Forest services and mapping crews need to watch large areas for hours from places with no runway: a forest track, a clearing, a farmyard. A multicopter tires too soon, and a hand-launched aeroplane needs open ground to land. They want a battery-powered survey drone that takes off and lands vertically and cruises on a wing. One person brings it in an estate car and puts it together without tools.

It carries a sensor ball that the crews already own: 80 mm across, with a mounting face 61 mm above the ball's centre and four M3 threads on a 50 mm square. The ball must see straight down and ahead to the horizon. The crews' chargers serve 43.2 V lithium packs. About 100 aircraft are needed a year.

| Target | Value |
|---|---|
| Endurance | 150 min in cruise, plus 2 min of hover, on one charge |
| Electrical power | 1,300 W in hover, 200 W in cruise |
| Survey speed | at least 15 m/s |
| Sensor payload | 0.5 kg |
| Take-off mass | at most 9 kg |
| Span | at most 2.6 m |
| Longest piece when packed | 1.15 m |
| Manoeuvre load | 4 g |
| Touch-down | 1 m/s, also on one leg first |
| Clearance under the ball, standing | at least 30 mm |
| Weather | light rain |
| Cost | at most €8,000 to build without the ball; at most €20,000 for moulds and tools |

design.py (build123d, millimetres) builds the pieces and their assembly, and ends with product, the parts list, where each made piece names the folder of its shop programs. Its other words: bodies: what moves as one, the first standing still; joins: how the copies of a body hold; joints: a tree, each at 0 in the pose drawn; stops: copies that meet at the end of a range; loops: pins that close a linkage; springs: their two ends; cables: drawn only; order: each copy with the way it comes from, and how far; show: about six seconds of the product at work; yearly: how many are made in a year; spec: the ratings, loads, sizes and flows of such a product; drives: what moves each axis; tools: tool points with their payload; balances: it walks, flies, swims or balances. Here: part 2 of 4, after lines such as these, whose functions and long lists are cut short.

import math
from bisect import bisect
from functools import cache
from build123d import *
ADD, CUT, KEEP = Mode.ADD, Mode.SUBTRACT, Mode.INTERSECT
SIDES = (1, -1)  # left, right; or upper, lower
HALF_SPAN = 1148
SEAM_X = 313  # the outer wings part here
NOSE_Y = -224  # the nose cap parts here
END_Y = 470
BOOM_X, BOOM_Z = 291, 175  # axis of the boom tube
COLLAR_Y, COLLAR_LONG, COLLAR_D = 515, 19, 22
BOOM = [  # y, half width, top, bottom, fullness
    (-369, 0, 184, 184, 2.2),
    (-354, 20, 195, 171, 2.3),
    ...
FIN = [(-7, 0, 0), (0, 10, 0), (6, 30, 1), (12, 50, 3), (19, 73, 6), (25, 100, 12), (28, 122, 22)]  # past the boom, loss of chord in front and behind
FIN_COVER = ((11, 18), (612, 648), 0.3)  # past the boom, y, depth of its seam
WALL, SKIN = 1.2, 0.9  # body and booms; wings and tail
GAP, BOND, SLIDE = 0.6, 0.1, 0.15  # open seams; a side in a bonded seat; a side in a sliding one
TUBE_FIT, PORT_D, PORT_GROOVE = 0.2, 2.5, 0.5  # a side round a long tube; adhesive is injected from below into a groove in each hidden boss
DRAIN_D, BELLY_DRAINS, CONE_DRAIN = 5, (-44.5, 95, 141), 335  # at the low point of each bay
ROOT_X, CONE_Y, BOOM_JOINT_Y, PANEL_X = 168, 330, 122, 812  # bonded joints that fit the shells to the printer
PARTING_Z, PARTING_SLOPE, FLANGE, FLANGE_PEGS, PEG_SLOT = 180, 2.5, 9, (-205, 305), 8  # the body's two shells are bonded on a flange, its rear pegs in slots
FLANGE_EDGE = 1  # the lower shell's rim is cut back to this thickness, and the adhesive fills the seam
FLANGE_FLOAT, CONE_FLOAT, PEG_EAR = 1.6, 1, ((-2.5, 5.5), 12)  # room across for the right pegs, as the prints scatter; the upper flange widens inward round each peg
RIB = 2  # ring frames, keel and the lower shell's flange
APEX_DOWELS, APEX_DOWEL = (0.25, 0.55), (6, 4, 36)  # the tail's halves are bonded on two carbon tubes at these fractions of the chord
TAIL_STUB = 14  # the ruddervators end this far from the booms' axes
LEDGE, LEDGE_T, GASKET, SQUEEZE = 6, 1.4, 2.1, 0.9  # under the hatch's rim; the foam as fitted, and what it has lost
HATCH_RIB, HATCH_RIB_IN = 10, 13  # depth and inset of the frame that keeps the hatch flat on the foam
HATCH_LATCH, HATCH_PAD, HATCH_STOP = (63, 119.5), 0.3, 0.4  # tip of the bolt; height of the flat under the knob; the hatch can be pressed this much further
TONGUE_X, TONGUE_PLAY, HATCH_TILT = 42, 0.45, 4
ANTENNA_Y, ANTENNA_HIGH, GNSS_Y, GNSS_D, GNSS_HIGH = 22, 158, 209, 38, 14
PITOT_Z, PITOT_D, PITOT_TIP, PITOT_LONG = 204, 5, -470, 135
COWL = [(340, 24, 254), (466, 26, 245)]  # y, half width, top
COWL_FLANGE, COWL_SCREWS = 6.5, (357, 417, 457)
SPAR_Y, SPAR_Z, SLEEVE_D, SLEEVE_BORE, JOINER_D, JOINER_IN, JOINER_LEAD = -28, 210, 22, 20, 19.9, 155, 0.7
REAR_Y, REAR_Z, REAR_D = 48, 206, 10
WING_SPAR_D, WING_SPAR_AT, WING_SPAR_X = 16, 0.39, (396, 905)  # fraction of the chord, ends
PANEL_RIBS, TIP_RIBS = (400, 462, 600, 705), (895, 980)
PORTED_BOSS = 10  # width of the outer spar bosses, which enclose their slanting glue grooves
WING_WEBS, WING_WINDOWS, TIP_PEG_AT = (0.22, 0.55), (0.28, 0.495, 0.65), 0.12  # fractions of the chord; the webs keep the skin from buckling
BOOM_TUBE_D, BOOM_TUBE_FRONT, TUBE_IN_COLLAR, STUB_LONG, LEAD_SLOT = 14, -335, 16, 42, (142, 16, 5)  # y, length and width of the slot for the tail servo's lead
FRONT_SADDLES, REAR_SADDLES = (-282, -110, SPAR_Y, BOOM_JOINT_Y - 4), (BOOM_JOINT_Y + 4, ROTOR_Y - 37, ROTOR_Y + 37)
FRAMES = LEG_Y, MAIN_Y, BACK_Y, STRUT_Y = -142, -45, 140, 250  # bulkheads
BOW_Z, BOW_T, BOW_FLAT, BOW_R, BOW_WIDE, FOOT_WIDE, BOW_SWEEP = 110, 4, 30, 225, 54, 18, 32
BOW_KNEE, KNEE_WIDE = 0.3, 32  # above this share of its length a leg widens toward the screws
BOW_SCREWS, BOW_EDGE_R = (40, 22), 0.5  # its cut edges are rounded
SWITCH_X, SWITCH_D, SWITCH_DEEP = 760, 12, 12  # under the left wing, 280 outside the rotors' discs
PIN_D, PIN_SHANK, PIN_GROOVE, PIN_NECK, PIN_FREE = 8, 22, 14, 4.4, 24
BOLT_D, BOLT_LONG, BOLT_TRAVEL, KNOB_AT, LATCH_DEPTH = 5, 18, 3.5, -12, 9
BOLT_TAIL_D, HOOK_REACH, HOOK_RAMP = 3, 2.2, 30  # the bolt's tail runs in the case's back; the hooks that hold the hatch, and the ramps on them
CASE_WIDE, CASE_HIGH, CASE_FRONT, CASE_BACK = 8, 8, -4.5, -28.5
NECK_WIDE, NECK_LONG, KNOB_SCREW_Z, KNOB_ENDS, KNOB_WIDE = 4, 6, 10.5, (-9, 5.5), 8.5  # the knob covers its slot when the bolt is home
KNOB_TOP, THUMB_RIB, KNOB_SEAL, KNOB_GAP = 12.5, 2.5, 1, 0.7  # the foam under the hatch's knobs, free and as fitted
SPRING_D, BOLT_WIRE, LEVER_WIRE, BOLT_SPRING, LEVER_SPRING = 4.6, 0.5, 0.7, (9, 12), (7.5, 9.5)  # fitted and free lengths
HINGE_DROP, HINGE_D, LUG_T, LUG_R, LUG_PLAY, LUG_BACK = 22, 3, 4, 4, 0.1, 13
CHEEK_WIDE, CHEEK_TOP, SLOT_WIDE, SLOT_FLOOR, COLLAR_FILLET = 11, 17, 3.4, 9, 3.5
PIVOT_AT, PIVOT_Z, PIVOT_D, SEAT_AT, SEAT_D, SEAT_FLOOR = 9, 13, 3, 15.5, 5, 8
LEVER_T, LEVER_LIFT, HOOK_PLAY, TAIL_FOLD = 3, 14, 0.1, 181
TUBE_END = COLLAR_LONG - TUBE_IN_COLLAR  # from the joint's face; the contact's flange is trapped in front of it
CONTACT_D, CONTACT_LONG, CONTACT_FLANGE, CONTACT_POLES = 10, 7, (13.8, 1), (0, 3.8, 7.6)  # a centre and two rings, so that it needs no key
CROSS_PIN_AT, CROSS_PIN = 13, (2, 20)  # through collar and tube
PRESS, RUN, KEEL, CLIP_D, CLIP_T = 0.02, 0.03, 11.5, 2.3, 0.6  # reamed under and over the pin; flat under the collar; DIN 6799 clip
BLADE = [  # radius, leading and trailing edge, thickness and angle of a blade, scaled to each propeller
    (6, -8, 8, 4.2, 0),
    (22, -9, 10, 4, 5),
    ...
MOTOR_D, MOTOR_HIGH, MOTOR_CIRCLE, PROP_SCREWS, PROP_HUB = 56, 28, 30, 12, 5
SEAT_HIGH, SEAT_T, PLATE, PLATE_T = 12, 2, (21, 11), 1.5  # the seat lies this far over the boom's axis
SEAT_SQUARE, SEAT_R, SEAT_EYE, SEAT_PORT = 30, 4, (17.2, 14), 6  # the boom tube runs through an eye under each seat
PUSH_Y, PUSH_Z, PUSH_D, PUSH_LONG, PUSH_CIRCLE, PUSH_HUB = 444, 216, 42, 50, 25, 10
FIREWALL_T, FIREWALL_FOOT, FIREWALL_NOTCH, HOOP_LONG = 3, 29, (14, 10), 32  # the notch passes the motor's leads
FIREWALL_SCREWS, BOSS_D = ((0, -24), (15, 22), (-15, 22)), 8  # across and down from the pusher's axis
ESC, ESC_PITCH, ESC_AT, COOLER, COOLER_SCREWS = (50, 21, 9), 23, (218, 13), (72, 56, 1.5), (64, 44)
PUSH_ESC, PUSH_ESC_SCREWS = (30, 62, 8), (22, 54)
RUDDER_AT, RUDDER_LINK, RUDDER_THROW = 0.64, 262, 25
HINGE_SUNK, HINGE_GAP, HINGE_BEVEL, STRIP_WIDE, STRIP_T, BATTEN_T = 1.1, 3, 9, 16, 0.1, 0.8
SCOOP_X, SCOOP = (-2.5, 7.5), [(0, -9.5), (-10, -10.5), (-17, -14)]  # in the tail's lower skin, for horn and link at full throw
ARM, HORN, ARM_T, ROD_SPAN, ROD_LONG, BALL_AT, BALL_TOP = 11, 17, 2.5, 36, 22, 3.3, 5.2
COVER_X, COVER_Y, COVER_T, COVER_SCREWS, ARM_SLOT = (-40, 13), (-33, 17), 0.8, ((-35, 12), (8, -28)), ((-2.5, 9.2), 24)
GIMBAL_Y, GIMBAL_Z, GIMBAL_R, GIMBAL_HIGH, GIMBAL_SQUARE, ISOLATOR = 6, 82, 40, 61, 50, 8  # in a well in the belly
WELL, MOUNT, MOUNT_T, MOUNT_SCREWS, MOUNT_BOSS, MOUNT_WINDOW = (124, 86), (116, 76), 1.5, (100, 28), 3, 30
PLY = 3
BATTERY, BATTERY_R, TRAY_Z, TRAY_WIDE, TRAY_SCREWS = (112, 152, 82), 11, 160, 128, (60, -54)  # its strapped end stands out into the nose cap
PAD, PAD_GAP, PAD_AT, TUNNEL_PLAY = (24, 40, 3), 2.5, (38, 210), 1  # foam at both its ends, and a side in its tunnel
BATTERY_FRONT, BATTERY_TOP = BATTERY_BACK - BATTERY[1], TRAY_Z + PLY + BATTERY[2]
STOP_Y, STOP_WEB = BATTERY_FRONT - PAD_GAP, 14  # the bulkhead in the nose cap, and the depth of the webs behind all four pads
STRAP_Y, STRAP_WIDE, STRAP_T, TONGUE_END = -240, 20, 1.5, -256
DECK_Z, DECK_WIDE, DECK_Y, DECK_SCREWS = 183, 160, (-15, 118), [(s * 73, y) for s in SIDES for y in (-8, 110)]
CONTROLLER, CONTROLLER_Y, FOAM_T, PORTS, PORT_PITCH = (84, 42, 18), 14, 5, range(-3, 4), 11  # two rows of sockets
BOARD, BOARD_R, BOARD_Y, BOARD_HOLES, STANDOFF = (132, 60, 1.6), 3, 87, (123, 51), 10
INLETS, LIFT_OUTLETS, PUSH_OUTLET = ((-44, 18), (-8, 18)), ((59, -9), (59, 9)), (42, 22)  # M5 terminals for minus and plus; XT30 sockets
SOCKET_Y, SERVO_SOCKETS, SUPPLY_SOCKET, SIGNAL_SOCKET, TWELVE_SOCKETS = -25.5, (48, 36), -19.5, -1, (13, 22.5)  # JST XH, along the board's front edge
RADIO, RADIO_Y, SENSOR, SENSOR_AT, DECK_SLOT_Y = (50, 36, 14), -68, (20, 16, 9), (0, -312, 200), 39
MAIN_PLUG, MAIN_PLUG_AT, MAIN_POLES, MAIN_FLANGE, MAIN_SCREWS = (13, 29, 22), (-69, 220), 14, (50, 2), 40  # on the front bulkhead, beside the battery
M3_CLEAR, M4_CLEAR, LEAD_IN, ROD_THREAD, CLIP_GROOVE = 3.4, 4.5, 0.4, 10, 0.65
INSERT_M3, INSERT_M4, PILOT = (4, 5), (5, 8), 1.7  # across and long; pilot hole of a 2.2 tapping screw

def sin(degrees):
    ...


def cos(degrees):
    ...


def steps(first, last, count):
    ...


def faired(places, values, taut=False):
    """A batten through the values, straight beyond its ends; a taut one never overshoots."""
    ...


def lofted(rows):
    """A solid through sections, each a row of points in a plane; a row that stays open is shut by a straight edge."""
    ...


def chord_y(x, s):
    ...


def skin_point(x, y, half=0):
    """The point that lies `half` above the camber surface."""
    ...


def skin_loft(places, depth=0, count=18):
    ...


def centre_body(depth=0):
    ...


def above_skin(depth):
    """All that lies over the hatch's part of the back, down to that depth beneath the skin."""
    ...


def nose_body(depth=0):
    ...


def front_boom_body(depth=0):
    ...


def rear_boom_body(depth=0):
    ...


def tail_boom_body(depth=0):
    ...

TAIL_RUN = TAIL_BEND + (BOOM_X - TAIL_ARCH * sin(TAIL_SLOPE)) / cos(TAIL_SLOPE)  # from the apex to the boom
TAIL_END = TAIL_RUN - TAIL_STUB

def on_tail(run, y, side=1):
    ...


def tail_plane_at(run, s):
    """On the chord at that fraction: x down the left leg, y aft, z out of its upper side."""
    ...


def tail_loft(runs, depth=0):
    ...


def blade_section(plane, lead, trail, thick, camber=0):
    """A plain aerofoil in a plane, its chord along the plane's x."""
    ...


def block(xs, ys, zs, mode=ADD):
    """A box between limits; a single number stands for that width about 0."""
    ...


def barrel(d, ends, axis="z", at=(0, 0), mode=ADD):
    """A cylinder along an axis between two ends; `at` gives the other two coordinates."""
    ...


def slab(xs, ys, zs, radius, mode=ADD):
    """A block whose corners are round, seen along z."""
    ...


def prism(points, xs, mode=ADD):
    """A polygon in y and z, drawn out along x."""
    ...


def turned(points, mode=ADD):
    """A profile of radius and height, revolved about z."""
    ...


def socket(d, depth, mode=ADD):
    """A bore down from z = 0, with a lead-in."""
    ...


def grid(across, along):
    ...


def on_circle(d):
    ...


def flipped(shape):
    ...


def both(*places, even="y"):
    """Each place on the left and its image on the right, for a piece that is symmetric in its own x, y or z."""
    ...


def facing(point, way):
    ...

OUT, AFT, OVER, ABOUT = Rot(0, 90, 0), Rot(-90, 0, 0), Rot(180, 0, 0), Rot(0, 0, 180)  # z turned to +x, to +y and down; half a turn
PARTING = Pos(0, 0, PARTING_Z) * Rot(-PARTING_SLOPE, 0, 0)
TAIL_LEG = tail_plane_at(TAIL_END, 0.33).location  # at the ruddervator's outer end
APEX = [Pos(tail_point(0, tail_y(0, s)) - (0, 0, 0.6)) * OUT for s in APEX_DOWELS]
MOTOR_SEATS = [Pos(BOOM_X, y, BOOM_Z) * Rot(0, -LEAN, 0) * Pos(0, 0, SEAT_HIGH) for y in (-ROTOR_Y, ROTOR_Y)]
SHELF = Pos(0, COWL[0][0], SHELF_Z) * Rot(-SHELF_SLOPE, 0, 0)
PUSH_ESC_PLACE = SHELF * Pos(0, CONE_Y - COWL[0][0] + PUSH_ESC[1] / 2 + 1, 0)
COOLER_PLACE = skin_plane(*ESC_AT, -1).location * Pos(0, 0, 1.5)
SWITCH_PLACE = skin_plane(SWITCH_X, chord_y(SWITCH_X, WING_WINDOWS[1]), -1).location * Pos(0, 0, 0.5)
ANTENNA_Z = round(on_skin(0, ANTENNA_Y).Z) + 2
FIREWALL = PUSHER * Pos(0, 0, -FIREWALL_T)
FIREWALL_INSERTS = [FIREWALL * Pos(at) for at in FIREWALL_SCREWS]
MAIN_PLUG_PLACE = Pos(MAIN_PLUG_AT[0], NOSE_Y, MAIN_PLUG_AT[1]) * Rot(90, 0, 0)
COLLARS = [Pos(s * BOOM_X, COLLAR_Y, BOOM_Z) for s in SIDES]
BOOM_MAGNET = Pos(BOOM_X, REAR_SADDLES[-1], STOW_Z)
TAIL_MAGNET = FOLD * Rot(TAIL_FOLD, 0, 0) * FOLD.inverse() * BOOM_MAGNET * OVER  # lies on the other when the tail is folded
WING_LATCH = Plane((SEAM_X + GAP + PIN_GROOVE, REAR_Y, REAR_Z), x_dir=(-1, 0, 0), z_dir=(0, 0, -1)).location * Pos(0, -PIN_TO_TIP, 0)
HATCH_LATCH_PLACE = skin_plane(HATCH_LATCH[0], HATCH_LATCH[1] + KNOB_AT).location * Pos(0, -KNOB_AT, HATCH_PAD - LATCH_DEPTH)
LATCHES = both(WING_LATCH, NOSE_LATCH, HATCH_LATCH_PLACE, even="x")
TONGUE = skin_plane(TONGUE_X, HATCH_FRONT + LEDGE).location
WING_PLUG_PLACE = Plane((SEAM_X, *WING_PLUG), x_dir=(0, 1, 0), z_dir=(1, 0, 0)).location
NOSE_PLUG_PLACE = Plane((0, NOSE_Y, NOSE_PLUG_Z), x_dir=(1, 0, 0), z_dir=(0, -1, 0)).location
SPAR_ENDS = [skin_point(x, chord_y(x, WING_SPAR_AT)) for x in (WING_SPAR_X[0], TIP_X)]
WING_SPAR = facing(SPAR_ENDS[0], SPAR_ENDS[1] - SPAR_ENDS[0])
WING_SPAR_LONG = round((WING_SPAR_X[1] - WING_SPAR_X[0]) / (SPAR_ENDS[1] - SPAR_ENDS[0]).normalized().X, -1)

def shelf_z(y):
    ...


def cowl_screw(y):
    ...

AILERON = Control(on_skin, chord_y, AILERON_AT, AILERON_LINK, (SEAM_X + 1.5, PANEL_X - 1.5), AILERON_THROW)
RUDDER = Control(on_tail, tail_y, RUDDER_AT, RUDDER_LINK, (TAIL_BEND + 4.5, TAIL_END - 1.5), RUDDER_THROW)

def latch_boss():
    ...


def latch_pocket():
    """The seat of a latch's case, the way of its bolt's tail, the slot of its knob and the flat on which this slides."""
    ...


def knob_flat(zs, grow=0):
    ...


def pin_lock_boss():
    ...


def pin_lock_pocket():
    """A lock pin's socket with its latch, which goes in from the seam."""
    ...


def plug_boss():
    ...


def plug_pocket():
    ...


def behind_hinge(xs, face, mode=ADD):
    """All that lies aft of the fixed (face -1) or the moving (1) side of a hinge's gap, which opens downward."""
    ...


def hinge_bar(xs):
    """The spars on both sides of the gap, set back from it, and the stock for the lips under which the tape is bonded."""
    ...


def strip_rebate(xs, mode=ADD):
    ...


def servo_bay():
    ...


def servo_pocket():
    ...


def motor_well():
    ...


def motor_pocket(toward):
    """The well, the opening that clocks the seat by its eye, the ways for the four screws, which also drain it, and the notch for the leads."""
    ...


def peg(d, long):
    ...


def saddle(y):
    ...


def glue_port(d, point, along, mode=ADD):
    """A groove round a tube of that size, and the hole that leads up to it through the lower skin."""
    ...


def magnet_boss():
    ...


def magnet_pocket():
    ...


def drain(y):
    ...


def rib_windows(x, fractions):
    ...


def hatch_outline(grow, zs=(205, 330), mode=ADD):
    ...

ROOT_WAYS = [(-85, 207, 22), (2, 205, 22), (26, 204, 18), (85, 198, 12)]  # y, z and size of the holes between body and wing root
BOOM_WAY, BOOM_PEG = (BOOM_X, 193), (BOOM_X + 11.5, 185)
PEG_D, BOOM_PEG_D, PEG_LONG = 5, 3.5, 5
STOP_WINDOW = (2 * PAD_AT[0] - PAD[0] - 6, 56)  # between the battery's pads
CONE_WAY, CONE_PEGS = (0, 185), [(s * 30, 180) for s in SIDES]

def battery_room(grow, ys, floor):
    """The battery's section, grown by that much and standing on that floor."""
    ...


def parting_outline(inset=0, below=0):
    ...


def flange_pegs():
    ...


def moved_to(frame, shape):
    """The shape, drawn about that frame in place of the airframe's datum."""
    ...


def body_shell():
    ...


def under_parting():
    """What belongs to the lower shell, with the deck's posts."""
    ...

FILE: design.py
def make_upper_shell():
    """Located by the left pegs, in a hole and a slot; the right pegs have room across the body."""
    front_left, rear_left, front_right, rear_right = flange_pegs()
    hole, through = BOOM_PEG_D + 2 * TUBE_FIT, (-WALL - 2, 1)
    with BuildPart() as shell:
        add(body_shell())
        add(under_parting(), mode=CUT)
        with Locations(front_left * ABOUT, rear_left * ABOUT, front_right, rear_right):
            slab(*PEG_EAR, (-WALL, 0), 3)
        with Locations(front_left):
            barrel(hole, through, mode=CUT)
        for place, across, along in ((rear_left, hole, PEG_SLOT), (front_right, hole + FLANGE_FLOAT, hole), (rear_right, hole + FLANGE_FLOAT, PEG_SLOT)):
            with Locations(place):
                slab(across, along, through, BOOM_PEG_D / 2, CUT)
    return moved_to(PARTING, shell.part)


def make_lower_shell():
    with BuildPart() as shell:
        add(body_shell())
        add(under_parting(), mode=KEEP)
        extrude(parting_outline(below=FLANGE_EDGE), amount=100, both=True, mode=KEEP)
        with Locations(*flange_pegs()):
            peg(BOOM_PEG_D, WALL + 1)
    return shell.part


def make_hatch():
    top = -WALL - GASKET - LEDGE_T - TONGUE_PLAY  # of the tongues, which hook under the ledge
    with BuildPart() as fittings:
        with Locations(*LATCHES[4:]):
            latch_boss()
        barrel(16, (ANTENNA_Z - 7, ANTENNA_Z), at=(0, ANTENNA_Y))
        with Locations(*both(TONGUE, even="x")):
            prism([(2, 3), (7, 3), (7, top - 2.4), (-3, top - 2.4), (-4, top - 0.6), (-3, top), (2, top)], (-7, 7))
    with BuildPart() as frame:
        add(above_skin(HATCH_RIB))
        hatch_outline(-HATCH_RIB_IN, mode=KEEP)
        hatch_outline(-HATCH_RIB_IN - WALL, mode=CUT)
    with BuildPart() as hatch:
        add(above_skin(WALL))
        hatch_outline(-GAP, mode=KEEP)
        add(frame.part)
        add(fittings.part)
        add(above_skin(0), mode=CUT)
        with Locations(*LATCHES[4:]):
            knob_flat((LATCH_DEPTH - HATCH_PAD - 0.8, LATCH_DEPTH + 1), -0.1)
        barrel(28, (ANTENNA_Z - 5.5, ANTENNA_Z), at=(0, ANTENNA_Y))
        barrel(6.4, (ANTENNA_Z - 9, ANTENNA_Z + 1), at=(0, ANTENNA_Y), mode=CUT)
        add(hatch_latch_pockets(), mode=CUT)
    return hatch.part


def hatch_latch_pockets():
    with BuildPart() as pockets:
        with Locations(HATCH_LATCH_PLACE):
            latch_pocket()
            block(CASE_WIDE + 2 * BOND, (CASE_FRONT, 0), CASE_HIGH + 2 * BOND)  # the case slides in from here, and the knob locks it
        add(flipped(pockets.part))
    return pockets.part


def make_hatch_gasket():
    """On the ledge, at its free thickness."""
    with BuildPart() as gasket:
        add(above_skin(WALL + GASKET))
        hatch_outline(-1, mode=KEEP)
        hatch_outline(-LEDGE + 2, mode=CUT)
        add(above_skin(WALL - SQUEEZE), mode=CUT)
    return gasket.part


def make_nose_cap():
    back, (_, shelf_y, shelf_top) = NOSE_Y - GAP, SENSOR_AT
    with BuildPart() as fittings:
        with Locations(*LATCHES[2:3]):
            pin_lock_boss()
        block((PAD_AT[0] - WALL / 2, PAD_AT[0] + WALL / 2), (STOP_Y - STOP_WEB - RIB, STOP_Y), (140, 270))
        add(flipped(fittings.part))
        block(200, (STOP_Y - RIB, STOP_Y), (140, 270))  # stops the battery
        with Locations(Pos(0, STOP_Y, PAD_AT[1] - 5) * AFT):
            slab(*STOP_WINDOW, (-RIB - 1, 1), 8, CUT)
        barrel(7, (STOP_Y - RIB - 1, STOP_Y + 1), "y", (0, BATTERY_TOP + 2), CUT)
        block(2 * PAD_AT[0], (shelf_y - 10, STOP_Y - RIB / 2), (shelf_top - WALL, shelf_top))
        with Locations(NOSE_PLUG_PLACE * Pos(0, 0, GAP) * OVER):
            plug_boss()
        barrel(PITOT_D + 5, (PITOT_TIP, PITOT_TIP + PITOT_LONG - 6), "y", (0, PITOT_Z))
    with BuildPart() as room:
        add(nose_body(WALL))
        add(fittings.part, mode=CUT)
    with BuildPart() as holes:
        with Locations(*LATCHES[2:3]):
            pin_lock_pocket()
        add(flipped(holes.part))
        add(battery_room(STRAP_T + 2, (back - WALL - 1, back + 1), TRAY_Z - STRAP_T - 2))
        with Locations(MAIN_PLUG_PLACE):
            slab((-MAIN_PLUG[0] / 2 - 3, 20), (-52, MAIN_FLANGE[0] / 2 + 1), (0, GAP + WALL + 1), 4)  # passes the battery's plug and leads
        with Locations(NOSE_PLUG_PLACE * Pos(0, 0, GAP) * OVER):
            plug_pocket()
        barrel(PITOT_D + BOND, (PITOT_TIP, PITOT_TIP + PITOT_LONG), "y", (0, PITOT_Z))
    with BuildPart() as cap:
        add(nose_body())
        add(room.part, mode=CUT)
        add(holes.part, mode=CUT)
    return cap.part


def make_tail_cone():
    cowl_screws = both(*map(cowl_screw, COWL_SCREWS))
    screws = cowl_screws + [PUSH_ESC_PLACE * Pos(x, y, 0) for x, y in grid(*PUSH_ESC_SCREWS)]
    edges = [(COWL[0][0], COWL[0][1] + COWL_FLANGE), (END_Y - 1, COWL[1][1] + COWL_FLANGE)]
    plinth = Solid.make_loft([Wire.make_polygon([(x, y, shelf_z(y) + 1), (-x, y, shelf_z(y) + 1), (9 - x, y, shelf_z(y) - 14), (x - 9, y, shelf_z(y) - 14)]) for y, x in edges])
    with BuildPart() as hoop:  # the firewall is screwed to it
        with Locations(FIREWALL):
            for wide, mode in ((PUSH_D + 2, ADD), (PUSH_D + 2 - 2 * RIB, CUT)):
                barrel(wide, (-HOOP_LONG, 0), mode=mode)
                block(wide, (0, FIREWALL_FOOT), (-HOOP_LONG, 0), mode)
            prism([(FIREWALL_FOOT, 0), (-FIREWALL_FOOT, 0), (-FIREWALL_FOOT, -BOSS_D), (-PUSH_D / 2 + RIB, -BOSS_D), (10, -HOOP_LONG), (16, -HOOP_LONG), (FIREWALL_FOOT, -RIB)], (-PUSH_D, PUSH_D), KEEP)
        with Locations(*FIREWALL_INSERTS):
            barrel(BOSS_D, (-BOSS_D, 0))
    with BuildPart() as fittings:
        with Locations(SHELF):
            block(200, 400, (-1.6, 60))
        with Locations(*screws):
            barrel(5.5, (-8, 0))
        block(80, (PUSH_Y - FIREWALL_T - RIB, END_Y), (PUSH_Z - FIREWALL_FOOT - 0.3 - WALL, 240))
    with BuildPart() as room:
        add(centre_body(WALL))
        block(200, (CONE_Y + WALL, END_Y - WALL), (80, 300), KEEP)
        add(fittings.part, mode=CUT)
    with BuildPart() as holes:
        with Locations(*screws):
            barrel(PILOT, (-6.5, 1))
        with Locations(FIREWALL):
            block(PUSH_D + 2.6, (-PUSH_D, FIREWALL_FOOT + 0.3), (0, END_Y))
            block(FIREWALL_NOTCH[0], (0, FIREWALL_FOOT + 0.3), (-12, 0))
        with Locations(*FIREWALL_INSERTS):
            barrel(INSERT_M3[0], (-INSERT_M3[1] - 2, 1))
        barrel(30, (CONE_Y - 1, CONE_Y + 2), "y", CONE_WAY)
        barrel(12, (END_Y - 4, END_Y + 1), "y", (0, 175))  # cooling air leaves here
        drain(CONE_DRAIN)
        with Locations(SHELF):
            slab(28, (62, 92), (-4, 1), 6)
    with BuildPart() as cone:
        add(centre_body())
        block(200, (CONE_Y, END_Y), (80, 300), KEEP)
        add(plinth)
        with Locations(*cowl_screws[-2:]):
            barrel(5.5, (-8, 0))
        with Locations(SHELF):
            block(200, 400, (0, 60), CUT)
        add(room.part, mode=CUT)
        add(hoop.part)
        add(holes.part, mode=CUT)
        for x, z in CONE_PEGS:
            with Locations(Pos(x, CONE_Y, z) * AFT):
                peg(PEG_D, PEG_LONG)
    return cone.part


def make_cowl():
    with BuildPart() as cowl:
        for y, half, top in COWL:
            foot, waist, inner, tip = shelf_z(y), top - half, half - WALL, half + COWL_FLANGE
            with BuildSketch(Plane.XZ.offset(-y)):
                with BuildLine():
                    Polyline((half, waist), (half, foot + WALL), (tip, foot + WALL), (tip, foot), (inner, foot), (inner, waist))
                    mirror(about=Plane.YZ)
                    ThreePointArc((half, waist), (0, top), (-half, waist))
                    ThreePointArc((inner, waist), (0, top - WALL), (-inner, waist))
                make_face()
        loft(ruled=True)
        with Locations(*both(*map(cowl_screw, COWL_SCREWS))):
            barrel(2.5, (-1, 3), mode=CUT)
    return cowl.part


# ---------------------------------------------------------------- wing roots and booms
@cache
def make_left_wing_root():
    places, inner = steps(ROOT_X, SEAM_X, 10), BOOM_X - 26
    with BuildPart() as fittings:
        barrel(SLEEVE_D + 4, (ROOT_X, ROOT_X + 10), "x", (SPAR_Y, SPAR_Z))
        barrel(REAR_D + 4, (ROOT_X, ROOT_X + 8), "x", (REAR_Y, REAR_Z))
        for xs in ((inner - 3, inner + 3), (SEAM_X - 14, SEAM_X)):
            block(xs, (SPAR_Y - 13, SPAR_Y + 13), (SPAR_Z - 16, 240))
            block(xs, (REAR_Y - 7, REAR_Y + 7), (REAR_Z - 13, 240))
        for y in (BOOM_TUBE_FRONT - 2, *FRONT_SADDLES):
            saddle(y)
        with Locations(MOTOR_SEATS[0]):
            motor_well()
        with Locations(WING_PLUG_PLACE):
            plug_boss()
        with Locations(COOLER_PLACE):
            slab(COOLER[0] - 1, COOLER[1] - 1, (-7.5, 4), 4)
        barrel(7, (BOOM_JOINT_Y - 6, BOOM_JOINT_Y), "y", BOOM_PEG)
    with BuildPart() as room:
        add(skin_loft([ROOT_X + WALL, *places[1:-1], SEAM_X - WALL], WALL))
        add(front_boom_body(WALL))
        add(fittings.part, mode=CUT)
    with BuildPart() as holes:
        for d, y, z in ((SLEEVE_D, SPAR_Y, SPAR_Z), (REAR_D, REAR_Y, REAR_Z)):
            with Locations(facing((ROOT_X, y, z), (-1, 0, 0))):
                socket(d + 2 * TUBE_FIT, SEAM_X - ROOT_X + 1)
            for x in (inner, SEAM_X - 2.7):
                glue_port(d, (x, y, z), (1, 0, 0))
        for y in FRONT_SADDLES:
            glue_port(BOOM_TUBE_D, (BOOM_X, y, BOOM_Z), (0, 1, 0))
        for y, z, d in ROOT_WAYS:
            barrel(d, (ROOT_X - 1, ROOT_X + 2), "x", (y, z))
        with Locations(Pos(BOOM_X, BOOM_JOINT_Y, BOOM_Z) * AFT):
            socket(BOOM_TUBE_D + 2 * TUBE_FIT, BOOM_JOINT_Y - BOOM_TUBE_FRONT)
        barrel(12, (BOOM_JOINT_Y - 2, BOOM_JOINT_Y + 1), "y", BOOM_WAY)
        barrel(BOOM_PEG_D + 2 * BOND, (BOOM_JOINT_Y - PEG_LONG + 0.5, BOOM_JOINT_Y + 1), "y", BOOM_PEG)
        with Locations(MOTOR_SEATS[0]):
            motor_pocket(1)
        with Locations(WING_PLUG_PLACE):
            plug_pocket()
        with Locations(COOLER_PLACE):
            slab(ESC[0] + 6, ESC[1] + ESC_PITCH + 3, (-9, 1), 2)
            for at in grid(*COOLER_SCREWS):
                barrel(PILOT, (-9, 1), at=at)
    with BuildPart() as root:
        add(skin_loft(places))
        add(front_boom_body())
        with Locations(COOLER_PLACE):
            slab(*COOLER[:2], (-6, 0), 4)
        add(room.part, mode=CUT)
        add(holes.part, mode=CUT)
    return root.part


def make_right_wing_root():
    with BuildPart() as root:
        add(flipped(make_left_wing_root()))
    return root.part


@cache
def make_left_rear_boom():
    with BuildPart() as fittings:
        for y in REAR_SADDLES:
            saddle(y)
        with Locations(MOTOR_SEATS[1]):
            motor_well()
    with BuildPart() as room:
        add(rear_boom_body(WALL))
        add(fittings.part, mode=CUT)
    with BuildPart() as holes:
        with Locations(facing((BOOM_X, BOOM_JOINT_Y, BOOM_Z), (0, -1, 0))):
            socket(BOOM_TUBE_D + 2 * TUBE_FIT, COLLAR_Y - BOOM_JOINT_Y)
        for y in (*REAR_SADDLES[1:], BOOM[-1][0] - 12):
            glue_port(BOOM_TUBE_D, (BOOM_X, y, BOOM_Z), (0, 1, 0))
        barrel(12, (BOOM_JOINT_Y - 1, BOOM_JOINT_Y + 2), "y", BOOM_WAY)
        block((BOOM_X - LEAD_SLOT[2] / 2, BOOM_X + LEAD_SLOT[2] / 2), (BOOM_JOINT_Y - 1, BOOM_JOINT_Y + 9), (BOOM_Z, BOOM_WAY[1]))  # slides over the tail servo's lead
        with Locations(BOOM_MAGNET):
            magnet_pocket()
        with Locations(MOTOR_SEATS[1]):
            motor_pocket(-1)
    with BuildPart() as boom:
        add(rear_boom_body())
        with Locations(BOOM_MAGNET):
            magnet_boss()
        add(room.part, mode=CUT)
        add(holes.part, mode=CUT)
        with Locations(Pos(BOOM_PEG[0], BOOM_JOINT_Y, BOOM_PEG[1]) * AFT):
            peg(BOOM_PEG_D, PEG_LONG - 1)
    return boom.part


def make_right_rear_boom():
    with BuildPart() as boom:
        add(flipped(make_left_rear_boom()))
    return boom.part


# ---------------------------------------------------------------- outer wings
def spar_point(x):
    first, last = SPAR_ENDS
    return first + (last - first) * (x - first.X) / (last.X - first.X)


def spar_boss(x, half=3):
    y = chord_y(x, WING_SPAR_AT)
    block((x - half, x + half), (y - WING_SPAR_D / 2 - 2.5, y + WING_SPAR_D / 2 + 2.5), (180, 240))


def spar_port(x):
    glue_port(WING_SPAR_D, spar_point(x), SPAR_ENDS[1] - SPAR_ENDS[0])


def wing_web(s, xs):
    """From skin to skin along that fraction of the chord."""
    first, last = (Vector(x, chord_y(x, s)) for x in xs)
    with Locations(Plane(first, x_dir=last - first, z_dir=(0, 0, 1))):
        block((0, (last - first).length), SKIN, (180, 240))


def tip_peg():
    return facing(skin_point(PANEL_X, chord_y(PANEL_X, TIP_PEG_AT)), SPAR_ENDS[1] - SPAR_ENDS[0])


@cache
def wing_panel():
    root, reach = SEAM_X + GAP, (AILERON.span[0] - 20, AILERON.span[1] + 20)
    with BuildPart() as fittings:
        for x in PANEL_RIBS:
            block((x - SKIN / 2, x + SKIN / 2), (chord_y(x, -0.1), chord_y(x, 1)), (180, 240))
            rib_windows(x, (0.1, *WING_WINDOWS[x < root + JOINER_IN :]))
        wing_web(WING_SPAR_AT, (PANEL_RIBS[0], PANEL_X))
        for s in WING_WEBS:
            wing_web(s, (PANEL_RIBS[1], PANEL_X))
        for x in PANEL_RIBS[2:]:
            spar_boss(x, PORTED_BOSS / 2)
        spar_boss(PANEL_X - 3)
        for xs in ((root, root + 10), (PANEL_RIBS[1], root + JOINER_IN + 1.5)):
            block(xs, (SPAR_Y - 12, SPAR_Y + 12), (180, 240))
        for x in PANEL_RIBS[:2]:
            spar_boss(x, 6)
            block((x - 6, x + 6), (SPAR_Y - 12, chord_y(x, WING_SPAR_AT)), (180, 240))  # passes the wing's moment from spar to joiner
        with Locations(AILERON.hinge):
            hinge_bar(reach)
        with Locations(AILERON.servo):
            servo_bay()
        with Locations(WING_LATCH):
            pin_lock_boss()
        with Locations(WING_PLUG_PLACE * Pos(0, 0, GAP) * OVER):
            plug_boss()
        with Locations(tip_peg()):
            barrel(8, (-7, 1))
    with BuildPart() as room:
        add(skin_loft(steps(root + WALL, PANEL_X - SKIN, 3), SKIN))
        add(fittings.part, mode=CUT)
    with BuildPart() as holes:
        with Locations(facing((root, SPAR_Y, SPAR_Z), (-1, 0, 0))):
            socket(JOINER_D + 2 * TUBE_FIT, JOINER_IN)
        with Locations(WING_SPAR):
            barrel(WING_SPAR_D + 2 * TUBE_FIT, (0, WING_SPAR_LONG))
        for x in (root + 5, *PANEL_RIBS[:2]):
            glue_port(JOINER_D, (x, SPAR_Y, SPAR_Z), (1, 0, 0))
        for x in (PANEL_RIBS[0] + 1, *PANEL_RIBS[1:]):
            spar_port(x)
        with Locations(AILERON.hinge):
            behind_hinge(reach, -1)
            strip_rebate(reach)
        with Locations(AILERON.servo):
            servo_pocket()
        with Locations(WING_LATCH):
            pin_lock_pocket()
        with Locations(WING_PLUG_PLACE * Pos(0, 0, GAP) * OVER):
            plug_pocket()
        with Locations(tip_peg()):
            socket(PEG_D + 2 * BOND, PEG_LONG + 0.5)
    with BuildPart() as panel:
        add(skin_loft(steps(root, PANEL_X, 3)))
        add(room.part, mode=CUT)
        add(holes.part, mode=CUT)
        rib_windows(root, (0.14,))
        rib_windows(PANEL_X, WING_WINDOWS)
    return panel.part


def make_left_wing_panel():
    with BuildPart() as panel:
        add(wing_panel())
        with Locations(SWITCH_PLACE):
            barrel(SWITCH_D + 5, (-5, 0))
            socket(SWITCH_D, 6, CUT)
    return panel.part


def make_right_wing_panel():
    with BuildPart() as panel:
        add(flipped(wing_panel()))
    return panel.part


@cache
def make_left_wing_tip():
    places = [*steps(PANEL_X, 1092, 10), 1110, 1124, 1134, 1141, 1145, HALF_SPAN]
    with BuildPart() as fittings:
        for x in TIP_RIBS:
            block((x - SKIN / 2, x + SKIN / 2), (chord_y(x, -0.1), chord_y(x, 1)), (180, 240))
            rib_windows(x, (0.18, 0.56, 0.7))
        wing_web(WING_SPAR_AT, (PANEL_X, TIP_RIBS[1]))
        spar_boss(PANEL_X + 3)
        spar_boss(TIP_RIBS[0], PORTED_BOSS / 2)
        with Locations(tip_peg()):
            barrel(8, (-1, 3))
    with BuildPart() as room:
        add(skin_loft([PANEL_X + SKIN, *places[1:13]], SKIN))
        add(fittings.part, mode=CUT)
    with BuildPart() as holes:
        with Locations(WING_SPAR):
            barrel(WING_SPAR_D + 2 * TUBE_FIT, (0, WING_SPAR_LONG + 1))
        spar_port(TIP_RIBS[0])
    with BuildPart() as tip:
        add(skin_loft(places))
        add(room.part, mode=CUT)
        add(holes.part, mode=CUT)
        rib_windows(PANEL_X, WING_WINDOWS)
        with Locations(tip_peg()):
            peg(PEG_D, PEG_LONG)
    return tip.part


def make_right_wing_tip():
    with BuildPart() as tip:
        add(flipped(make_left_wing_tip()))
    return tip.part


HORN_ROOT = (9.5, 21, -2.2)  # from, to and top in the hinge's plane

def control_surface(control, body):
    """A hollow flap, open at both ends, with a lip for the hinge's tape and a pocket for the horn."""
    reach, (first, last) = (control.span[0] - 20, control.span[1] + 20), control.ends
    with BuildPart() as fittings:
        with Locations(control.hinge):
            hinge_bar(reach)
            block(ARM_T + 3, (0, 90), (-21, 9))
    with BuildPart() as room:
        add(body(steps(first - 1, last + 1, 3), SKIN))
        add(fittings.part, mode=CUT)
    with BuildPart() as flap:
        add(body(steps(first, last, 3)))
        with Locations(control.hinge):
            behind_hinge(reach, 1, KEEP)
        add(room.part, mode=CUT)
        with Locations(control.hinge):
            strip_rebate(reach, CUT)
            block(ARM_T + 2 * BOND, (HORN_ROOT[0] - BOND, HORN_ROOT[1] + BOND), (-20, HORN_ROOT[2]), CUT)
            prism([(HORN_ROOT[0], -6.5), (HORN_ROOT[0], -20), (-16, -20)], (-ARM_T / 2 - BOND, ARM_T / 2 + BOND), CUT)
    return moved_to(control.hinge, flap.part)


@cache
def make_left_aileron():
    return control_surface(AILERON, skin_loft)


def make_right_aileron():
    with BuildPart() as aileron:
        add(flipped(make_left_aileron()))
    return aileron.part


# ---------------------------------------------------------------- tail
def fin_seam():
    """The groove round the flush cover on the fin."""
    (inner, outer), (front, back), depth = FIN_COVER
    plane = tail_plane_at(TAIL_RUN, 0)
    rows = [[on_tail(TAIL_RUN + past, y) - plane.z_dir * depth for past in steps(inner - 1, outer + 1, 6)] for y in steps(front - 1, back + 1, 12)]
    above = Solid.extrude(Face.make_surface_from_array_of_points(rows, tol=0.02, min_deg=3), plane.z_dir * 2)
    front, back = front - plane.origin.Y, back - plane.origin.Y
    with BuildPart() as seam:
        with Locations(plane.location):
            block((inner, outer), (front, back), 30)
            block((inner + GAP, outer - GAP), (front + GAP, back - GAP), 30, CUT)
        add(above, mode=KEEP)
    return seam.part


@cache
def make_left_tail():
    """One leg of the tail with its boom and the fin outside this."""
    inner_end = tail_plane_at(RUDDER.ends[0] - 1.5, RUDDER_AT).location
    reach = (RUDDER.span[0] - 20, RUDDER.span[1] + 20)
    with BuildPart() as hinge:
        with Locations(RUDDER.hinge):
            hinge_bar(reach)
            block((SCOOP_X[0] - WALL, SCOOP_X[1] + WALL), (SCOOP[-1][0], 0), (-21, SCOOP[0][1] + WALL))
        with Locations(inner_end):
            block((-30, -0.5), 200, 60, CUT)
    with BuildPart() as fittings:
        for run in (RUDDER.ends[0] - 1.5, 138, 200):
            with Locations(tail_plane_at(run, 0).location):
                block((-WALL, 0), (-5, 175), 40)
            for s in (0.15, 0.3, 0.45):
                with Locations(tail_plane_at(run, s).location):
                    barrel(9, (-3, 3), "x", mode=CUT)
        add(hinge.part)
        with Locations(RUDDER.servo):
            servo_bay()
        with Locations(*APEX):
            block(40, APEX_DOWEL[0] + 3, (0, APEX_DOWEL[2] / 2 + 2))
    with BuildPart() as room:
        add(tail_loft(steps(WALL, TAIL_END - WALL, 40), SKIN))
        add(fittings.part, mode=CUT)
    with BuildPart() as holes:
        with Locations(RUDDER.hinge):
            behind_hinge(reach, -1)
            strip_rebate(reach)
        for end, beyond in ((inner_end, (-30, 0)), (TAIL_LEG, (0, 60))):
            with Locations(end):
                block(beyond, 400, 80, CUT)
        with Locations(RUDDER.hinge):
            prism([*SCOOP, (SCOOP[0][0], SCOOP[-1][1])], SCOOP_X)
        with Locations(RUDDER.servo):
            servo_pocket()
        with Locations(TAIL_LEG):
            block((-3, TAIL_STUB - 1), 30, 6)  # the way of the servo's lead and of the powder
        with Locations(*APEX):
            barrel(APEX_DOWEL[0] + 2 * BOND, (-1, APEX_DOWEL[2] / 2 + 0.5))
        with Locations(COLLARS[0]):
            barrel(BOOM_TUBE_D + 2 * BOND, (0, TUBE_END + STUB_LONG), "y")
            barrel(10, (0, 55), "y", (0, -1))
            block(SLOT_WIDE + 0.6, (0, COLLAR_LONG + 6), (SLOT_FLOOR - 0.3, CHEEK_TOP))  # clears the lever's heel
        with Locations(TAIL_MAGNET):
            magnet_pocket()
    with BuildPart() as tail:
        add(tail_loft([*steps(0, TAIL_RUN - 20, 32), *(TAIL_RUN + past for past in steps(-14, FIN[-1][0], 21))]))
        add(tail_boom_body())
        with Locations(TAIL_MAGNET):
            magnet_boss()
        add(room.part, mode=CUT)
        add(tail_boom_body(WALL), mode=CUT)
        add(holes.part, mode=CUT)
        add(fin_seam(), mode=CUT)
    return moved_to(TAIL_LEG, tail.part)


def make_right_tail():
    with BuildPart() as tail:
        add(flipped(make_left_tail()))
    return tail.part


@cache
def make_left_ruddervator():
    return control_surface(RUDDER, tail_loft)


def make_right_ruddervator():
    with BuildPart() as rudder:
        add(flipped(make_left_ruddervator()))
    return rudder.part


# ---------------------------------------------------------------- latches
def make_latch_case():
    with BuildPart() as case:
        block(CASE_WIDE, (CASE_BACK, CASE_FRONT), CASE_HIGH)
        with Locations(Pos(0, CASE_FRONT, 0) * AFT):
            socket(BOLT_D + 2 * SLIDE, BOLT_LONG + BOLT_SPRING[0] + CASE_FRONT, CUT)
        barrel(BOLT_TAIL_D + 2 * SLIDE, (CASE_BACK, CASE_FRONT), "y", mode=CUT)
        block(NECK_WIDE + 0.4, (KNOB_AT - BOLT_TRAVEL - NECK_LONG / 2, KNOB_AT + NECK_LONG / 2), (0, CASE_HIGH), CUT)
    return case.part


BOLT_PROFILE = [(BOLT_D / 2 - 0.6, 0), (BOLT_D / 2, -0.6), (BOLT_D / 2, -BOLT_LONG), (BOLT_TAIL_D / 2, -BOLT_LONG), (BOLT_TAIL_D / 2, CASE_BACK + 0.3), (BOLT_TAIL_D / 2 - 0.3, CASE_BACK)]
GROOVE_ENDS = [GAP + PIN_GROOVE + s * (BOLT_D / 2 + 0.2) for s in SIDES]
PIN_FLANGE, PIN_NOSE = 9.5, 4
PIN_PROFILE = [
    (2, GAP + PIN_FREE),
    (PIN_D / 2, GAP + PIN_FREE - PIN_NOSE),
    (PIN_D / 2, GAP),
    (PIN_FLANGE / 2, GAP),
    (PIN_FLANGE / 2, 0),
    (PIN_D / 2 - 0.05, 0),
    (PIN_D / 2 - 0.05, 0.5 - PIN_SHANK),
    (PIN_D / 2 - 0.55, -PIN_SHANK),
]


def solid_of(profile):
    """A turned profile, closed along its axis."""
    turned([(0, profile[0][1]), *profile, (0, profile[-1][1])])


def make_latch_bolt():
    with BuildPart() as bolt:
        solid_of(BOLT_PROFILE)
        barrel(2, (-BOLT_D, BOLT_D), "y", (0, KNOB_AT), CUT)  # M2 for the knob
    return bolt.part


def make_latch_knob():
    with BuildPart() as knob:
        slab(KNOB_WIDE, KNOB_ENDS, (LATCH_DEPTH + KNOB_GAP, KNOB_TOP + THUMB_RIB), 2.5)
        chamfer(knob.edges().group_by(Axis.Z)[-1], 0.4)
        prism([(KNOB_ENDS[0], KNOB_TOP), (1, KNOB_TOP), (1 + THUMB_RIB, KNOB_TOP + THUMB_RIB), (KNOB_ENDS[0], KNOB_TOP + THUMB_RIB)], (-KNOB_WIDE, KNOB_WIDE), CUT)
        block(NECK_WIDE, NECK_LONG, (1.9, LATCH_DEPTH + 1))
        barrel(BOLT_D, (-NECK_LONG, NECK_LONG), "y", mode=CUT)
        barrel(2.2, (0, KNOB_SCREW_Z), mode=CUT)
        barrel(4.2, (KNOB_SCREW_Z, KNOB_TOP + THUMB_RIB), mode=CUT)
    return knob.part


def make_knob_seal():
    """At its free thickness."""
    with BuildPart() as seal:
        slab(KNOB_WIDE, KNOB_ENDS, (0, KNOB_SEAL), 2.5)
        block(NECK_WIDE, NECK_LONG, (0, KNOB_SEAL), CUT)
    return seal.part


def make_lock_pin():
    with BuildPart() as pin:
        solid_of(PIN_PROFILE)
        turned([(r, z) for r, zs in ((PIN_NECK / 2, GROOVE_ENDS), (PIN_D, GROOVE_ENDS[::-1])) for z in zs], CUT)
    return pin.part


def make_tube(outside, bore, long):
    with BuildPart() as tube:
        barrel(outside, (0, long))
        barrel(bore, (0, long), mode=CUT)
    return tube.part


def make_wing_joiner():
    with BuildPart() as joiner:
        barrel(JOINER_D, (0, 2 * JOINER_IN))
        chamfer(joiner.edges().filter_by(GeomType.CIRCLE), JOINER_LEAD)
        barrel(SLEEVE_BORE - 3, (0, 2 * JOINER_IN), mode=CUT)
    return joiner.part


def make_spar_sleeve():
    with BuildPart() as sleeve:
        add(make_tube(SLEEVE_D, SLEEVE_BORE, 2 * SEAM_X))
        chamfer(sleeve.edges().filter_by(GeomType.CIRCLE).group_by(SortBy.RADIUS)[0], JOINER_LEAD)
    return sleeve.part


def make_bolt_spring():
    return make_tube(SPRING_D, SPRING_D - 2 * BOLT_WIRE, BOLT_SPRING[0])


def make_lever_spring():
    return make_tube(SPRING_D, SPRING_D - 2 * LEVER_WIRE, LEVER_SPRING[0])


# ---------------------------------------------------------------- the tail's hinge
def collar_section():
    """Seen along the boom: the ring, the cheeks of the lever above it and the hinge's lug below."""
    with BuildSketch() as section:
        Circle(COLLAR_D / 2)
        Rectangle(CHEEK_WIDE, CHEEK_TOP, align=(Align.CENTER, Align.MIN))
        with Locations((LUG_PLAY, 0)):
            Rectangle(LUG_T, HINGE_DROP + LUG_R + 1, align=(Align.MIN, Align.MAX))
        fillet([v for v in section.vertices() if abs(math.hypot(v.X, v.Y) - COLLAR_D / 2) < 0.01 and abs(v.Y) > 1], COLLAR_FILLET)
    return section.sketch.face()


def collar_side():
    """Seen along the hinge: x runs away from the joint."""
    slant = math.degrees(math.atan2(HINGE_DROP - KEEL, LUG_BACK) + math.asin(LUG_R / math.hypot(HINGE_DROP - KEEL, LUG_BACK)))
    with BuildSketch() as side:
        with BuildLine():
            Polyline((0, LUG_R - HINGE_DROP), (0, CHEEK_TOP), (COLLAR_LONG, CHEEK_TOP), (COLLAR_LONG, -KEEL), (LUG_BACK, -KEEL), (LUG_R * sin(slant), -HINGE_DROP - LUG_R * cos(slant)))
            ThreePointArc((LUG_R * sin(slant), -HINGE_DROP - LUG_R * cos(slant)), (-LUG_R, -HINGE_DROP), (0, LUG_R - HINGE_DROP))
        make_face()
        fillet([side.vertices().sort_by_distance(at)[0] for at in ((0, LUG_R - HINGE_DROP), (LUG_BACK, -KEEL))], COLLAR_FILLET)
    return side.sketch.face()


def make_tail_collar():
    """Half of the folding joint; two, turned face to face, make one."""
    with BuildPart() as collar:
        extrude(Plane.XZ * collar_section(), COLLAR_D, both=True)
        extrude(Plane.YZ * collar_side(), COLLAR_D, both=True, mode=KEEP)
        with Locations(Pos(0, COLLAR_LONG, 0) * AFT):
            socket(BOOM_TUBE_D + 2 * BOND, TUBE_IN_COLLAR + CONTACT_FLANGE[1], CUT)
        barrel(CONTACT_D + 2 * BOND, (0, COLLAR_LONG), "y", mode=CUT)
        block(SLOT_WIDE, (0, COLLAR_LONG), (SLOT_FLOOR, CHEEK_TOP), CUT)
        barrel(SEAT_D, (SEAT_FLOOR, CHEEK_TOP), at=(0, SEAT_AT), mode=CUT)
        barrel(PIVOT_D - PRESS, (-CHEEK_WIDE, CHEEK_WIDE), "x", (PIVOT_AT, PIVOT_Z), CUT)
        barrel(CROSS_PIN[0] - PRESS, (-COLLAR_D, COLLAR_D), "x", (CROSS_PIN_AT, 0), CUT)
        barrel(HINGE_D + RUN, (0, LUG_T + 1), "x", (0, -HINGE_DROP), CUT)
    return collar.part


CLIP_AT = 2 * (LUG_T + LUG_PLAY) + 0.1
HINGE_PIN_PROFILE = [(HINGE_D / 2 - 0.3, CLIP_AT + 1.8), (HINGE_D / 2 - 0.01, CLIP_AT + 1.5), (HINGE_D / 2 - 0.01, 0), (2.5, 0), (2.5, -1.2)]


def make_hinge_pin():
    with BuildPart() as pin:
        solid_of(HINGE_PIN_PROFILE)
        turned([(CLIP_D / 2, CLIP_AT), (HINGE_D, CLIP_AT), (HINGE_D, CLIP_AT + CLIP_GROOVE), (CLIP_D / 2, CLIP_AT + CLIP_GROOVE)], CUT)
    return pin.part


THUMB_AT, THUMB_SLOPE, THUMB = (13, 4.5), 25, (11, 3.5)  # root, slope, length and height of the lever's tail


def thumb_place():
    return Pos(0, *THUMB_AT) * Rot(THUMB_SLOPE, 0, 0)


def lever_outline():
    """x runs aft from the pivot. The hook falls over the other collar's pin; the heel meets the slot's floor at full lift."""
    catch, rest, spring, roof = -2 * PIVOT_AT - PIVOT_D / 2 - HOOK_PLAY, PIVOT_D / 2, SEAT_AT - PIVOT_AT, SEAT_FLOOR + LEVER_SPRING[0] - PIVOT_Z
    heel = (COLLAR_LONG - PIVOT_AT) * sin(LEVER_LIFT) + (SLOT_FLOOR - PIVOT_Z) * cos(LEVER_LIFT)
    tail = [(thumb_place() * Pos(0, along, up * THUMB[1] / 2)).position for along, up in ((0, -1), (THUMB[0], -1), (THUMB[0], 1), (0, 1))]
    with BuildSketch() as outline:
        with BuildLine():
            Polyline(
                *((catch - 6, 1.5), (catch - 2, -2.5), (catch, -2.5), (catch, rest), (-15, rest), (-3, -3.2), (2.5, -3.2)),
                *((spring - 2.6, 0), (spring - 2.6, roof), (spring + 2.6, roof), (spring + 2.9, heel), (12, heel)),
                *((p.Y, p.Z) for p in tail),
                *((6, 5.5), (catch - 3, 5)),
                close=True,
            )
        make_face()
    return outline.sketch.face()


def make_tail_lever():
    with BuildPart() as lever:
        extrude(Plane.YZ * lever_outline(), LEVER_T / 2, both=True)
        barrel(PIVOT_D + RUN, (-LEVER_T, LEVER_T), "x", mode=CUT)
    return lever.part


def make_thumb_cap():
    with BuildPart() as cap:
        slab(7.5, (1.5, THUMB[0] + 4), (-THUMB[1] / 2 - 1.1, THUMB[1] / 2 + 1.3), 2.2)
        fillet(cap.edges().group_by(Axis.Z)[-1], 1)
        block(LEVER_T + 2 * BOND, (0, THUMB[0]), THUMB[1] + 2 * BOND, CUT)
    return cap.part


def make_contact(rings):
    """The half with pads has a centre and two rings; the other has a spring pin for each."""
    with BuildPart() as contact:
        barrel(CONTACT_D, (0, CONTACT_LONG), "y")
        barrel(CONTACT_FLANGE[0], (TUBE_END - CONTACT_FLANGE[1], TUBE_END), "y")
        for d in CONTACT_POLES:
            if rings and d:
                add(AFT * make_tube(d + 1.2, d - 1.2, 0.2), mode=CUT)
            else:
                barrel(1.2, (0, 0.2), "y", (d / 2, 0), CUT)
    return contact.part


# ---------------------------------------------------------------- flat pieces
def flat_piece(outline, thickness, both_ways=False):
    with BuildPart() as piece:
        extrude(outline, thickness / 2 if both_ways else thickness, both=both_ways)
    return piece.part


def holes_at(places, d):
    with Locations(*places):
        Circle(d / 2, mode=CUT)


def make_motor_seat():
    """The motor is screwed to its plate, and the boom tube runs through its eye."""
    wide, long = SEAT_EYE
    with BuildPart() as seat:
        slab(SEAT_SQUARE, SEAT_SQUARE, (0, SEAT_T), SEAT_R)
        block(wide, long, (-SEAT_HIGH, 0))
        barrel(wide, (-long / 2, long / 2), "y", (0, -SEAT_HIGH))
        with Locations(Pos(0, long / 2, -SEAT_HIGH) * AFT):
            socket(BOOM_TUBE_D + 2 * TUBE_FIT, long, CUT)
        barrel(SEAT_PORT, (-SEAT_HIGH, SEAT_T), mode=CUT)  # clears the shaft's end; the adhesive is injected here
        for at in on_circle(MOTOR_CIRCLE):
            barrel(3.2, (0, SEAT_T), at=at, mode=CUT)
    return seat.part


PROP_HOLES = [(s * PROP_SCREWS / 2, 0) for s in SIDES]


def make_propeller_plate():
    with BuildSketch() as outline:
        SlotOverall(*PLATE)
        holes_at([(0, 0)], 4.2)
        holes_at(PROP_HOLES, 3.2)
    return flat_piece(outline.sketch, PLATE_T)


def make_firewall():
    with BuildSketch() as outline:
        Circle(PUSH_D / 2 + 1)
        Rectangle(PUSH_D + 2, FIREWALL_FOOT, align=(Align.CENTER, Align.MIN))
        SlotCenterPoint((0, FIREWALL_SCREWS[0][1] / 2), FIREWALL_SCREWS[0], BOSS_D)
        with Locations((0, FIREWALL_FOOT)):
            RectangleRounded(FIREWALL_NOTCH[0], 2 * FIREWALL_NOTCH[1], 3, mode=CUT)
        holes_at([(0, 0)], 13)
        holes_at(on_circle(PUSH_CIRCLE), 3.2)
        holes_at(FIREWALL_SCREWS, M3_CLEAR)
    return flat_piece(outline.sketch, FIREWALL_T)


def make_cooling_plate():
    with BuildSketch() as outline:
        RectangleRounded(*COOLER[:2], 4)
        holes_at(grid(*COOLER_SCREWS), 2.4)
    return flat_piece(outline.sketch, COOLER[2])


def make_servo_cover():
    with BuildSketch() as outline:
        with Locations((sum(COVER_X) / 2, sum(COVER_Y) / 2)):
            RectangleRounded(COVER_X[1] - COVER_X[0], COVER_Y[1] - COVER_Y[0], 4)
        (inner, outer), long = ARM_SLOT
        with Locations(((inner + outer) / 2, 0)):
            RectangleRounded(outer - inner, long, 1.5, mode=CUT)
        holes_at(COVER_SCREWS, 2.4)
    return flat_piece(outline.sketch, COVER_T, True)


def make_control_horn():
    front, back, top = HORN_ROOT
    with BuildSketch(Plane.YZ) as outline:
        with BuildLine():
            eye = CenterArc((0, -HORN), 3.2, 125, 175)
            Polyline(eye @ 1, (back, -6.5), (back, top), (front, top), (front, -7), eye @ 0)
        make_face()
        holes_at([(0, -HORN)], 2)  # M2 for the ball
    return flat_piece(outline.sketch, ARM_T, True)


def hinge_strip(control):
    with BuildSketch() as outline:
        Rectangle(control.strip_long, STRIP_WIDE)
    return flat_piece(outline.sketch, STRIP_T, True)


def make_aileron_hinge():
    return hinge_strip(AILERON)


def make_ruddervator_hinge():
    return hinge_strip(RUDDER)


def hinge_batten(control):
    with BuildSketch() as outline:
        Rectangle(control.strip_long, (STRIP_WIDE - HINGE_GAP) / 2)
    return flat_piece(outline.sketch, BATTEN_T, True)


def make_aileron_hinge_batten():
    return hinge_batten(AILERON)


def make_ruddervator_hinge_batten():
    return hinge_batten(RUDDER)


def make_battery_pad():
    """At its free thickness."""
    with BuildSketch() as outline:
        RectangleRounded(*PAD[:2], 4)
    return flat_piece(outline.sketch, PAD[2])


def make_battery_tray():
    front, back = NOSE_Y, MAIN_Y - 1
    with BuildSketch() as outline:
        with Locations((0, (front + back) / 2)):
            RectangleRounded(TRAY_WIDE, back - front, 4)
        with Locations((0, front)):
            RectangleRounded(BATTERY[0], 2 * (front - TONGUE_END), 4)  # the strap goes round battery and tongue
        with Locations(*((s * 22, y) for s in SIDES for y in ((front + LEG_Y) / 2, LEG_Y + 28))):
            RectangleRounded(30, 44, 10, mode=CUT)
        holes_at([(s * TRAY_SCREWS[0] / 2, TRAY_SCREWS[1]) for s in SIDES], M3_CLEAR)
    return flat_piece(outline.sketch, PLY)


def make_avionics_deck():
    with BuildSketch() as outline:
        with Locations((0, sum(DECK_Y) / 2)):
            RectangleRounded(DECK_WIDE, DECK_Y[1] - DECK_Y[0], 5)
        with Locations((0, BOARD_Y - 8)):
            RectangleRounded(86, 52, 10, mode=CUT)
        with Locations((sum(TWELVE_SOCKETS) / 2, DECK_SLOT_Y)):
            SlotOverall(22, 8, mode=CUT)  # for the 12 V leads
        holes_at(DECK_SCREWS + [(x, BOARD_Y + y) for x, y in grid(*BOARD_HOLES)], M3_CLEAR)
    return flat_piece(outline.sketch, PLY)


def make_damping_pad():
    with BuildSketch() as outline:
        RectangleRounded(CONTROLLER[0] - 4, CONTROLLER[1] - 4, 4)
    return flat_piece(outline.sketch, FOAM_T)


OUTLETS = [((s * x, y), 90) for s in SIDES for x, y in LIFT_OUTLETS] + [(PUSH_OUTLET, 0)]  # middle and angle


def make_power_board():
    with BuildSketch() as outline:
        RectangleRounded(*BOARD[:2], BOARD_R)
        holes_at(grid(*BOARD_HOLES), 3.2)
    return flat_piece(outline.sketch, BOARD[2])


def make_gimbal_plate():
    with BuildSketch() as outline:
        SlotOverall(*MOUNT)
        holes_at([(0, 0)], MOUNT_WINDOW)
        holes_at(grid(GIMBAL_SQUARE, GIMBAL_SQUARE) + grid(*MOUNT_SCREWS), M3_CLEAR)
    return flat_piece(outline.sketch, MOUNT_T)


BOW_ANGLE, FOOT_R = math.degrees(math.acos(1 - (BOW_Z - BOW_T) / BOW_R)), 5


def bow_edges(share):
    """Front and back edge of a leg, from its root (0) to its foot (1)."""
    wide = KNEE_WIDE + max((BOW_WIDE - KNEE_WIDE) * (BOW_KNEE - share) / BOW_KNEE, (FOOT_WIDE - KNEE_WIDE) * (share - BOW_KNEE) / (1 - BOW_KNEE))
    return [-BOW_SWEEP * share + s * wide / 2 for s in (-1, 1)]


def make_landing_bow():
    def section(share):
        angle, (front, back) = BOW_ANGLE * share, bow_edges(share)
        corners = ((BOW_R - 2, front), (BOW_R - 2, back), (BOW_R + BOW_T + 2, back), (BOW_R + BOW_T + 2, front))
        return Wire.make_polygon([(BOW_FLAT + r * sin(angle), y, r * cos(angle) - BOW_R) for r, y in corners])

    with BuildPart() as bow:
        for ends in ((0, BOW_KNEE), (BOW_KNEE, 1)):
            add(Solid.make_loft([section(share) for share in steps(*ends, 6)]))
        barrel(2 * (BOW_R + BOW_T), (-99, 99), "y", (BOW_FLAT, -BOW_R), KEEP)
        barrel(2 * BOW_R, (-99, 99), "y", (BOW_FLAT, -BOW_R), CUT)
        fillet([edge for edge in bow.edges() if edge.length < BOW_T + 1 and edge.center().X > BOW_R / 2], FOOT_R)
        top_and_underside = bow.faces().sort_by(SortBy.AREA)[-2:]
        fillet([edge for edge in top_and_underside.edges() if edge.center().X > BOW_FLAT + 1], BOW_EDGE_R)
        extrude(bow.faces().sort_by(Axis.X)[0], amount=BOW_FLAT)
        mirror(about=Plane.YZ)
        for at in grid(*BOW_SCREWS):
            barrel(M4_CLEAR, (0, BOW_T), at=at, mode=CUT)
    return bow.part


# ---------------------------------------------------------------- bought: drives
def make_stator(d, foot, high, circle, poles):
    """An outrunner's foot, bearing tube and wound poles."""
    with BuildPart() as stator:
        barrel(circle + 10, (0, foot))
        barrel(16, (0, high))
        with PolarLocations(0, poles):
            block((7, d / 2 - 4), 3.5, (foot + 4, high - 1))
        barrel(d - 22, (foot + 4, high - 1))
        barrel(6.05, (0, high), mode=CUT)
        for at in on_circle(circle):
            barrel(3, (0, foot), at=at, mode=CUT)
    return stator.part


MOTOR_FOOT, PUSH_FOOT, PUSH_SHAFT = 5, 6, 20


def make_lift_rotor():
    rim, top = MOTOR_D / 2, MOTOR_HIGH
    with BuildPart() as rotor:
        turned([(0, 1), (3, 1), (3, top - 8), (rim - 3.5, top - 8), (rim - 3.5, 7), (rim, 7), (rim, top - 8), (rim - 2, top - 5.5), (12, top - 3), (10, top - 2.5), (10, top), (2, top), (2, top + PROP_HUB + 1), (0, top + PROP_HUB + 1)])
        with PolarLocations(0, 12):
            block((rim - 5, rim + 1), 9, (top - 9.5, top - 7), CUT)  # the bell draws cooling air through these
        for at in PROP_HOLES:
            barrel(3, (top - 7, top), at=at, mode=CUT)
    return rotor.part


def make_pusher_rotor():
    rim, top = PUSH_D / 2, PUSH_LONG
    with BuildPart() as rotor:
        turned([(0, 1), (3, 1), (3, top - 16), (rim - 3.5, top - 16), (rim - 3.5, 8), (rim, 8), (rim, top - 14), (rim - 5, top - 9), (9, top - 6), (9, top), (3, top), (3, top + PUSH_SHAFT), (0, top + PUSH_SHAFT)])
        with PolarLocations(13, 6):
            barrel(6, (top - 17, top), mode=CUT)
    return rotor.part


def make_propeller(d, hub, bore, holes=(), twist=1, hand=1):
    """Two blades along x; one of hand 1 pulls toward +z as it turns anticlockwise."""
    scale, radii = d / 2 / BLADE[-1][0], [row[0] for row in BLADE]
    lines = [faired(radii, [row[k] for row in BLADE], taut=True) for k in (1, 2, 3, 4)]

    def section(r):
        lead, trail, thick, angle = (line(r) for line in lines)
        plane = Plane((r * scale, 0, hub / 2), x_dir=(0, -cos(angle * twist), -sin(angle * twist)), z_dir=(-1, 0, 0))
        return [Vector(p.X, hand * p.Y, p.Z) for p in blade_section(plane, lead * scale, trail * scale, thick * twist)]

    blade = lofted([section(r) for r in (*steps(radii[0], 70, 8), *steps(85, 175, 6), 183, 188, 192, radii[-1])])
    with BuildPart() as propeller:
        barrel(22, (0, hub))
        with PolarLocations(0, 2):
            add(blade)
        barrel(bore, (0, hub), mode=CUT)
        for at in holes:
            barrel(3.2, (0, hub), at=at, mode=CUT)
    return propeller.part
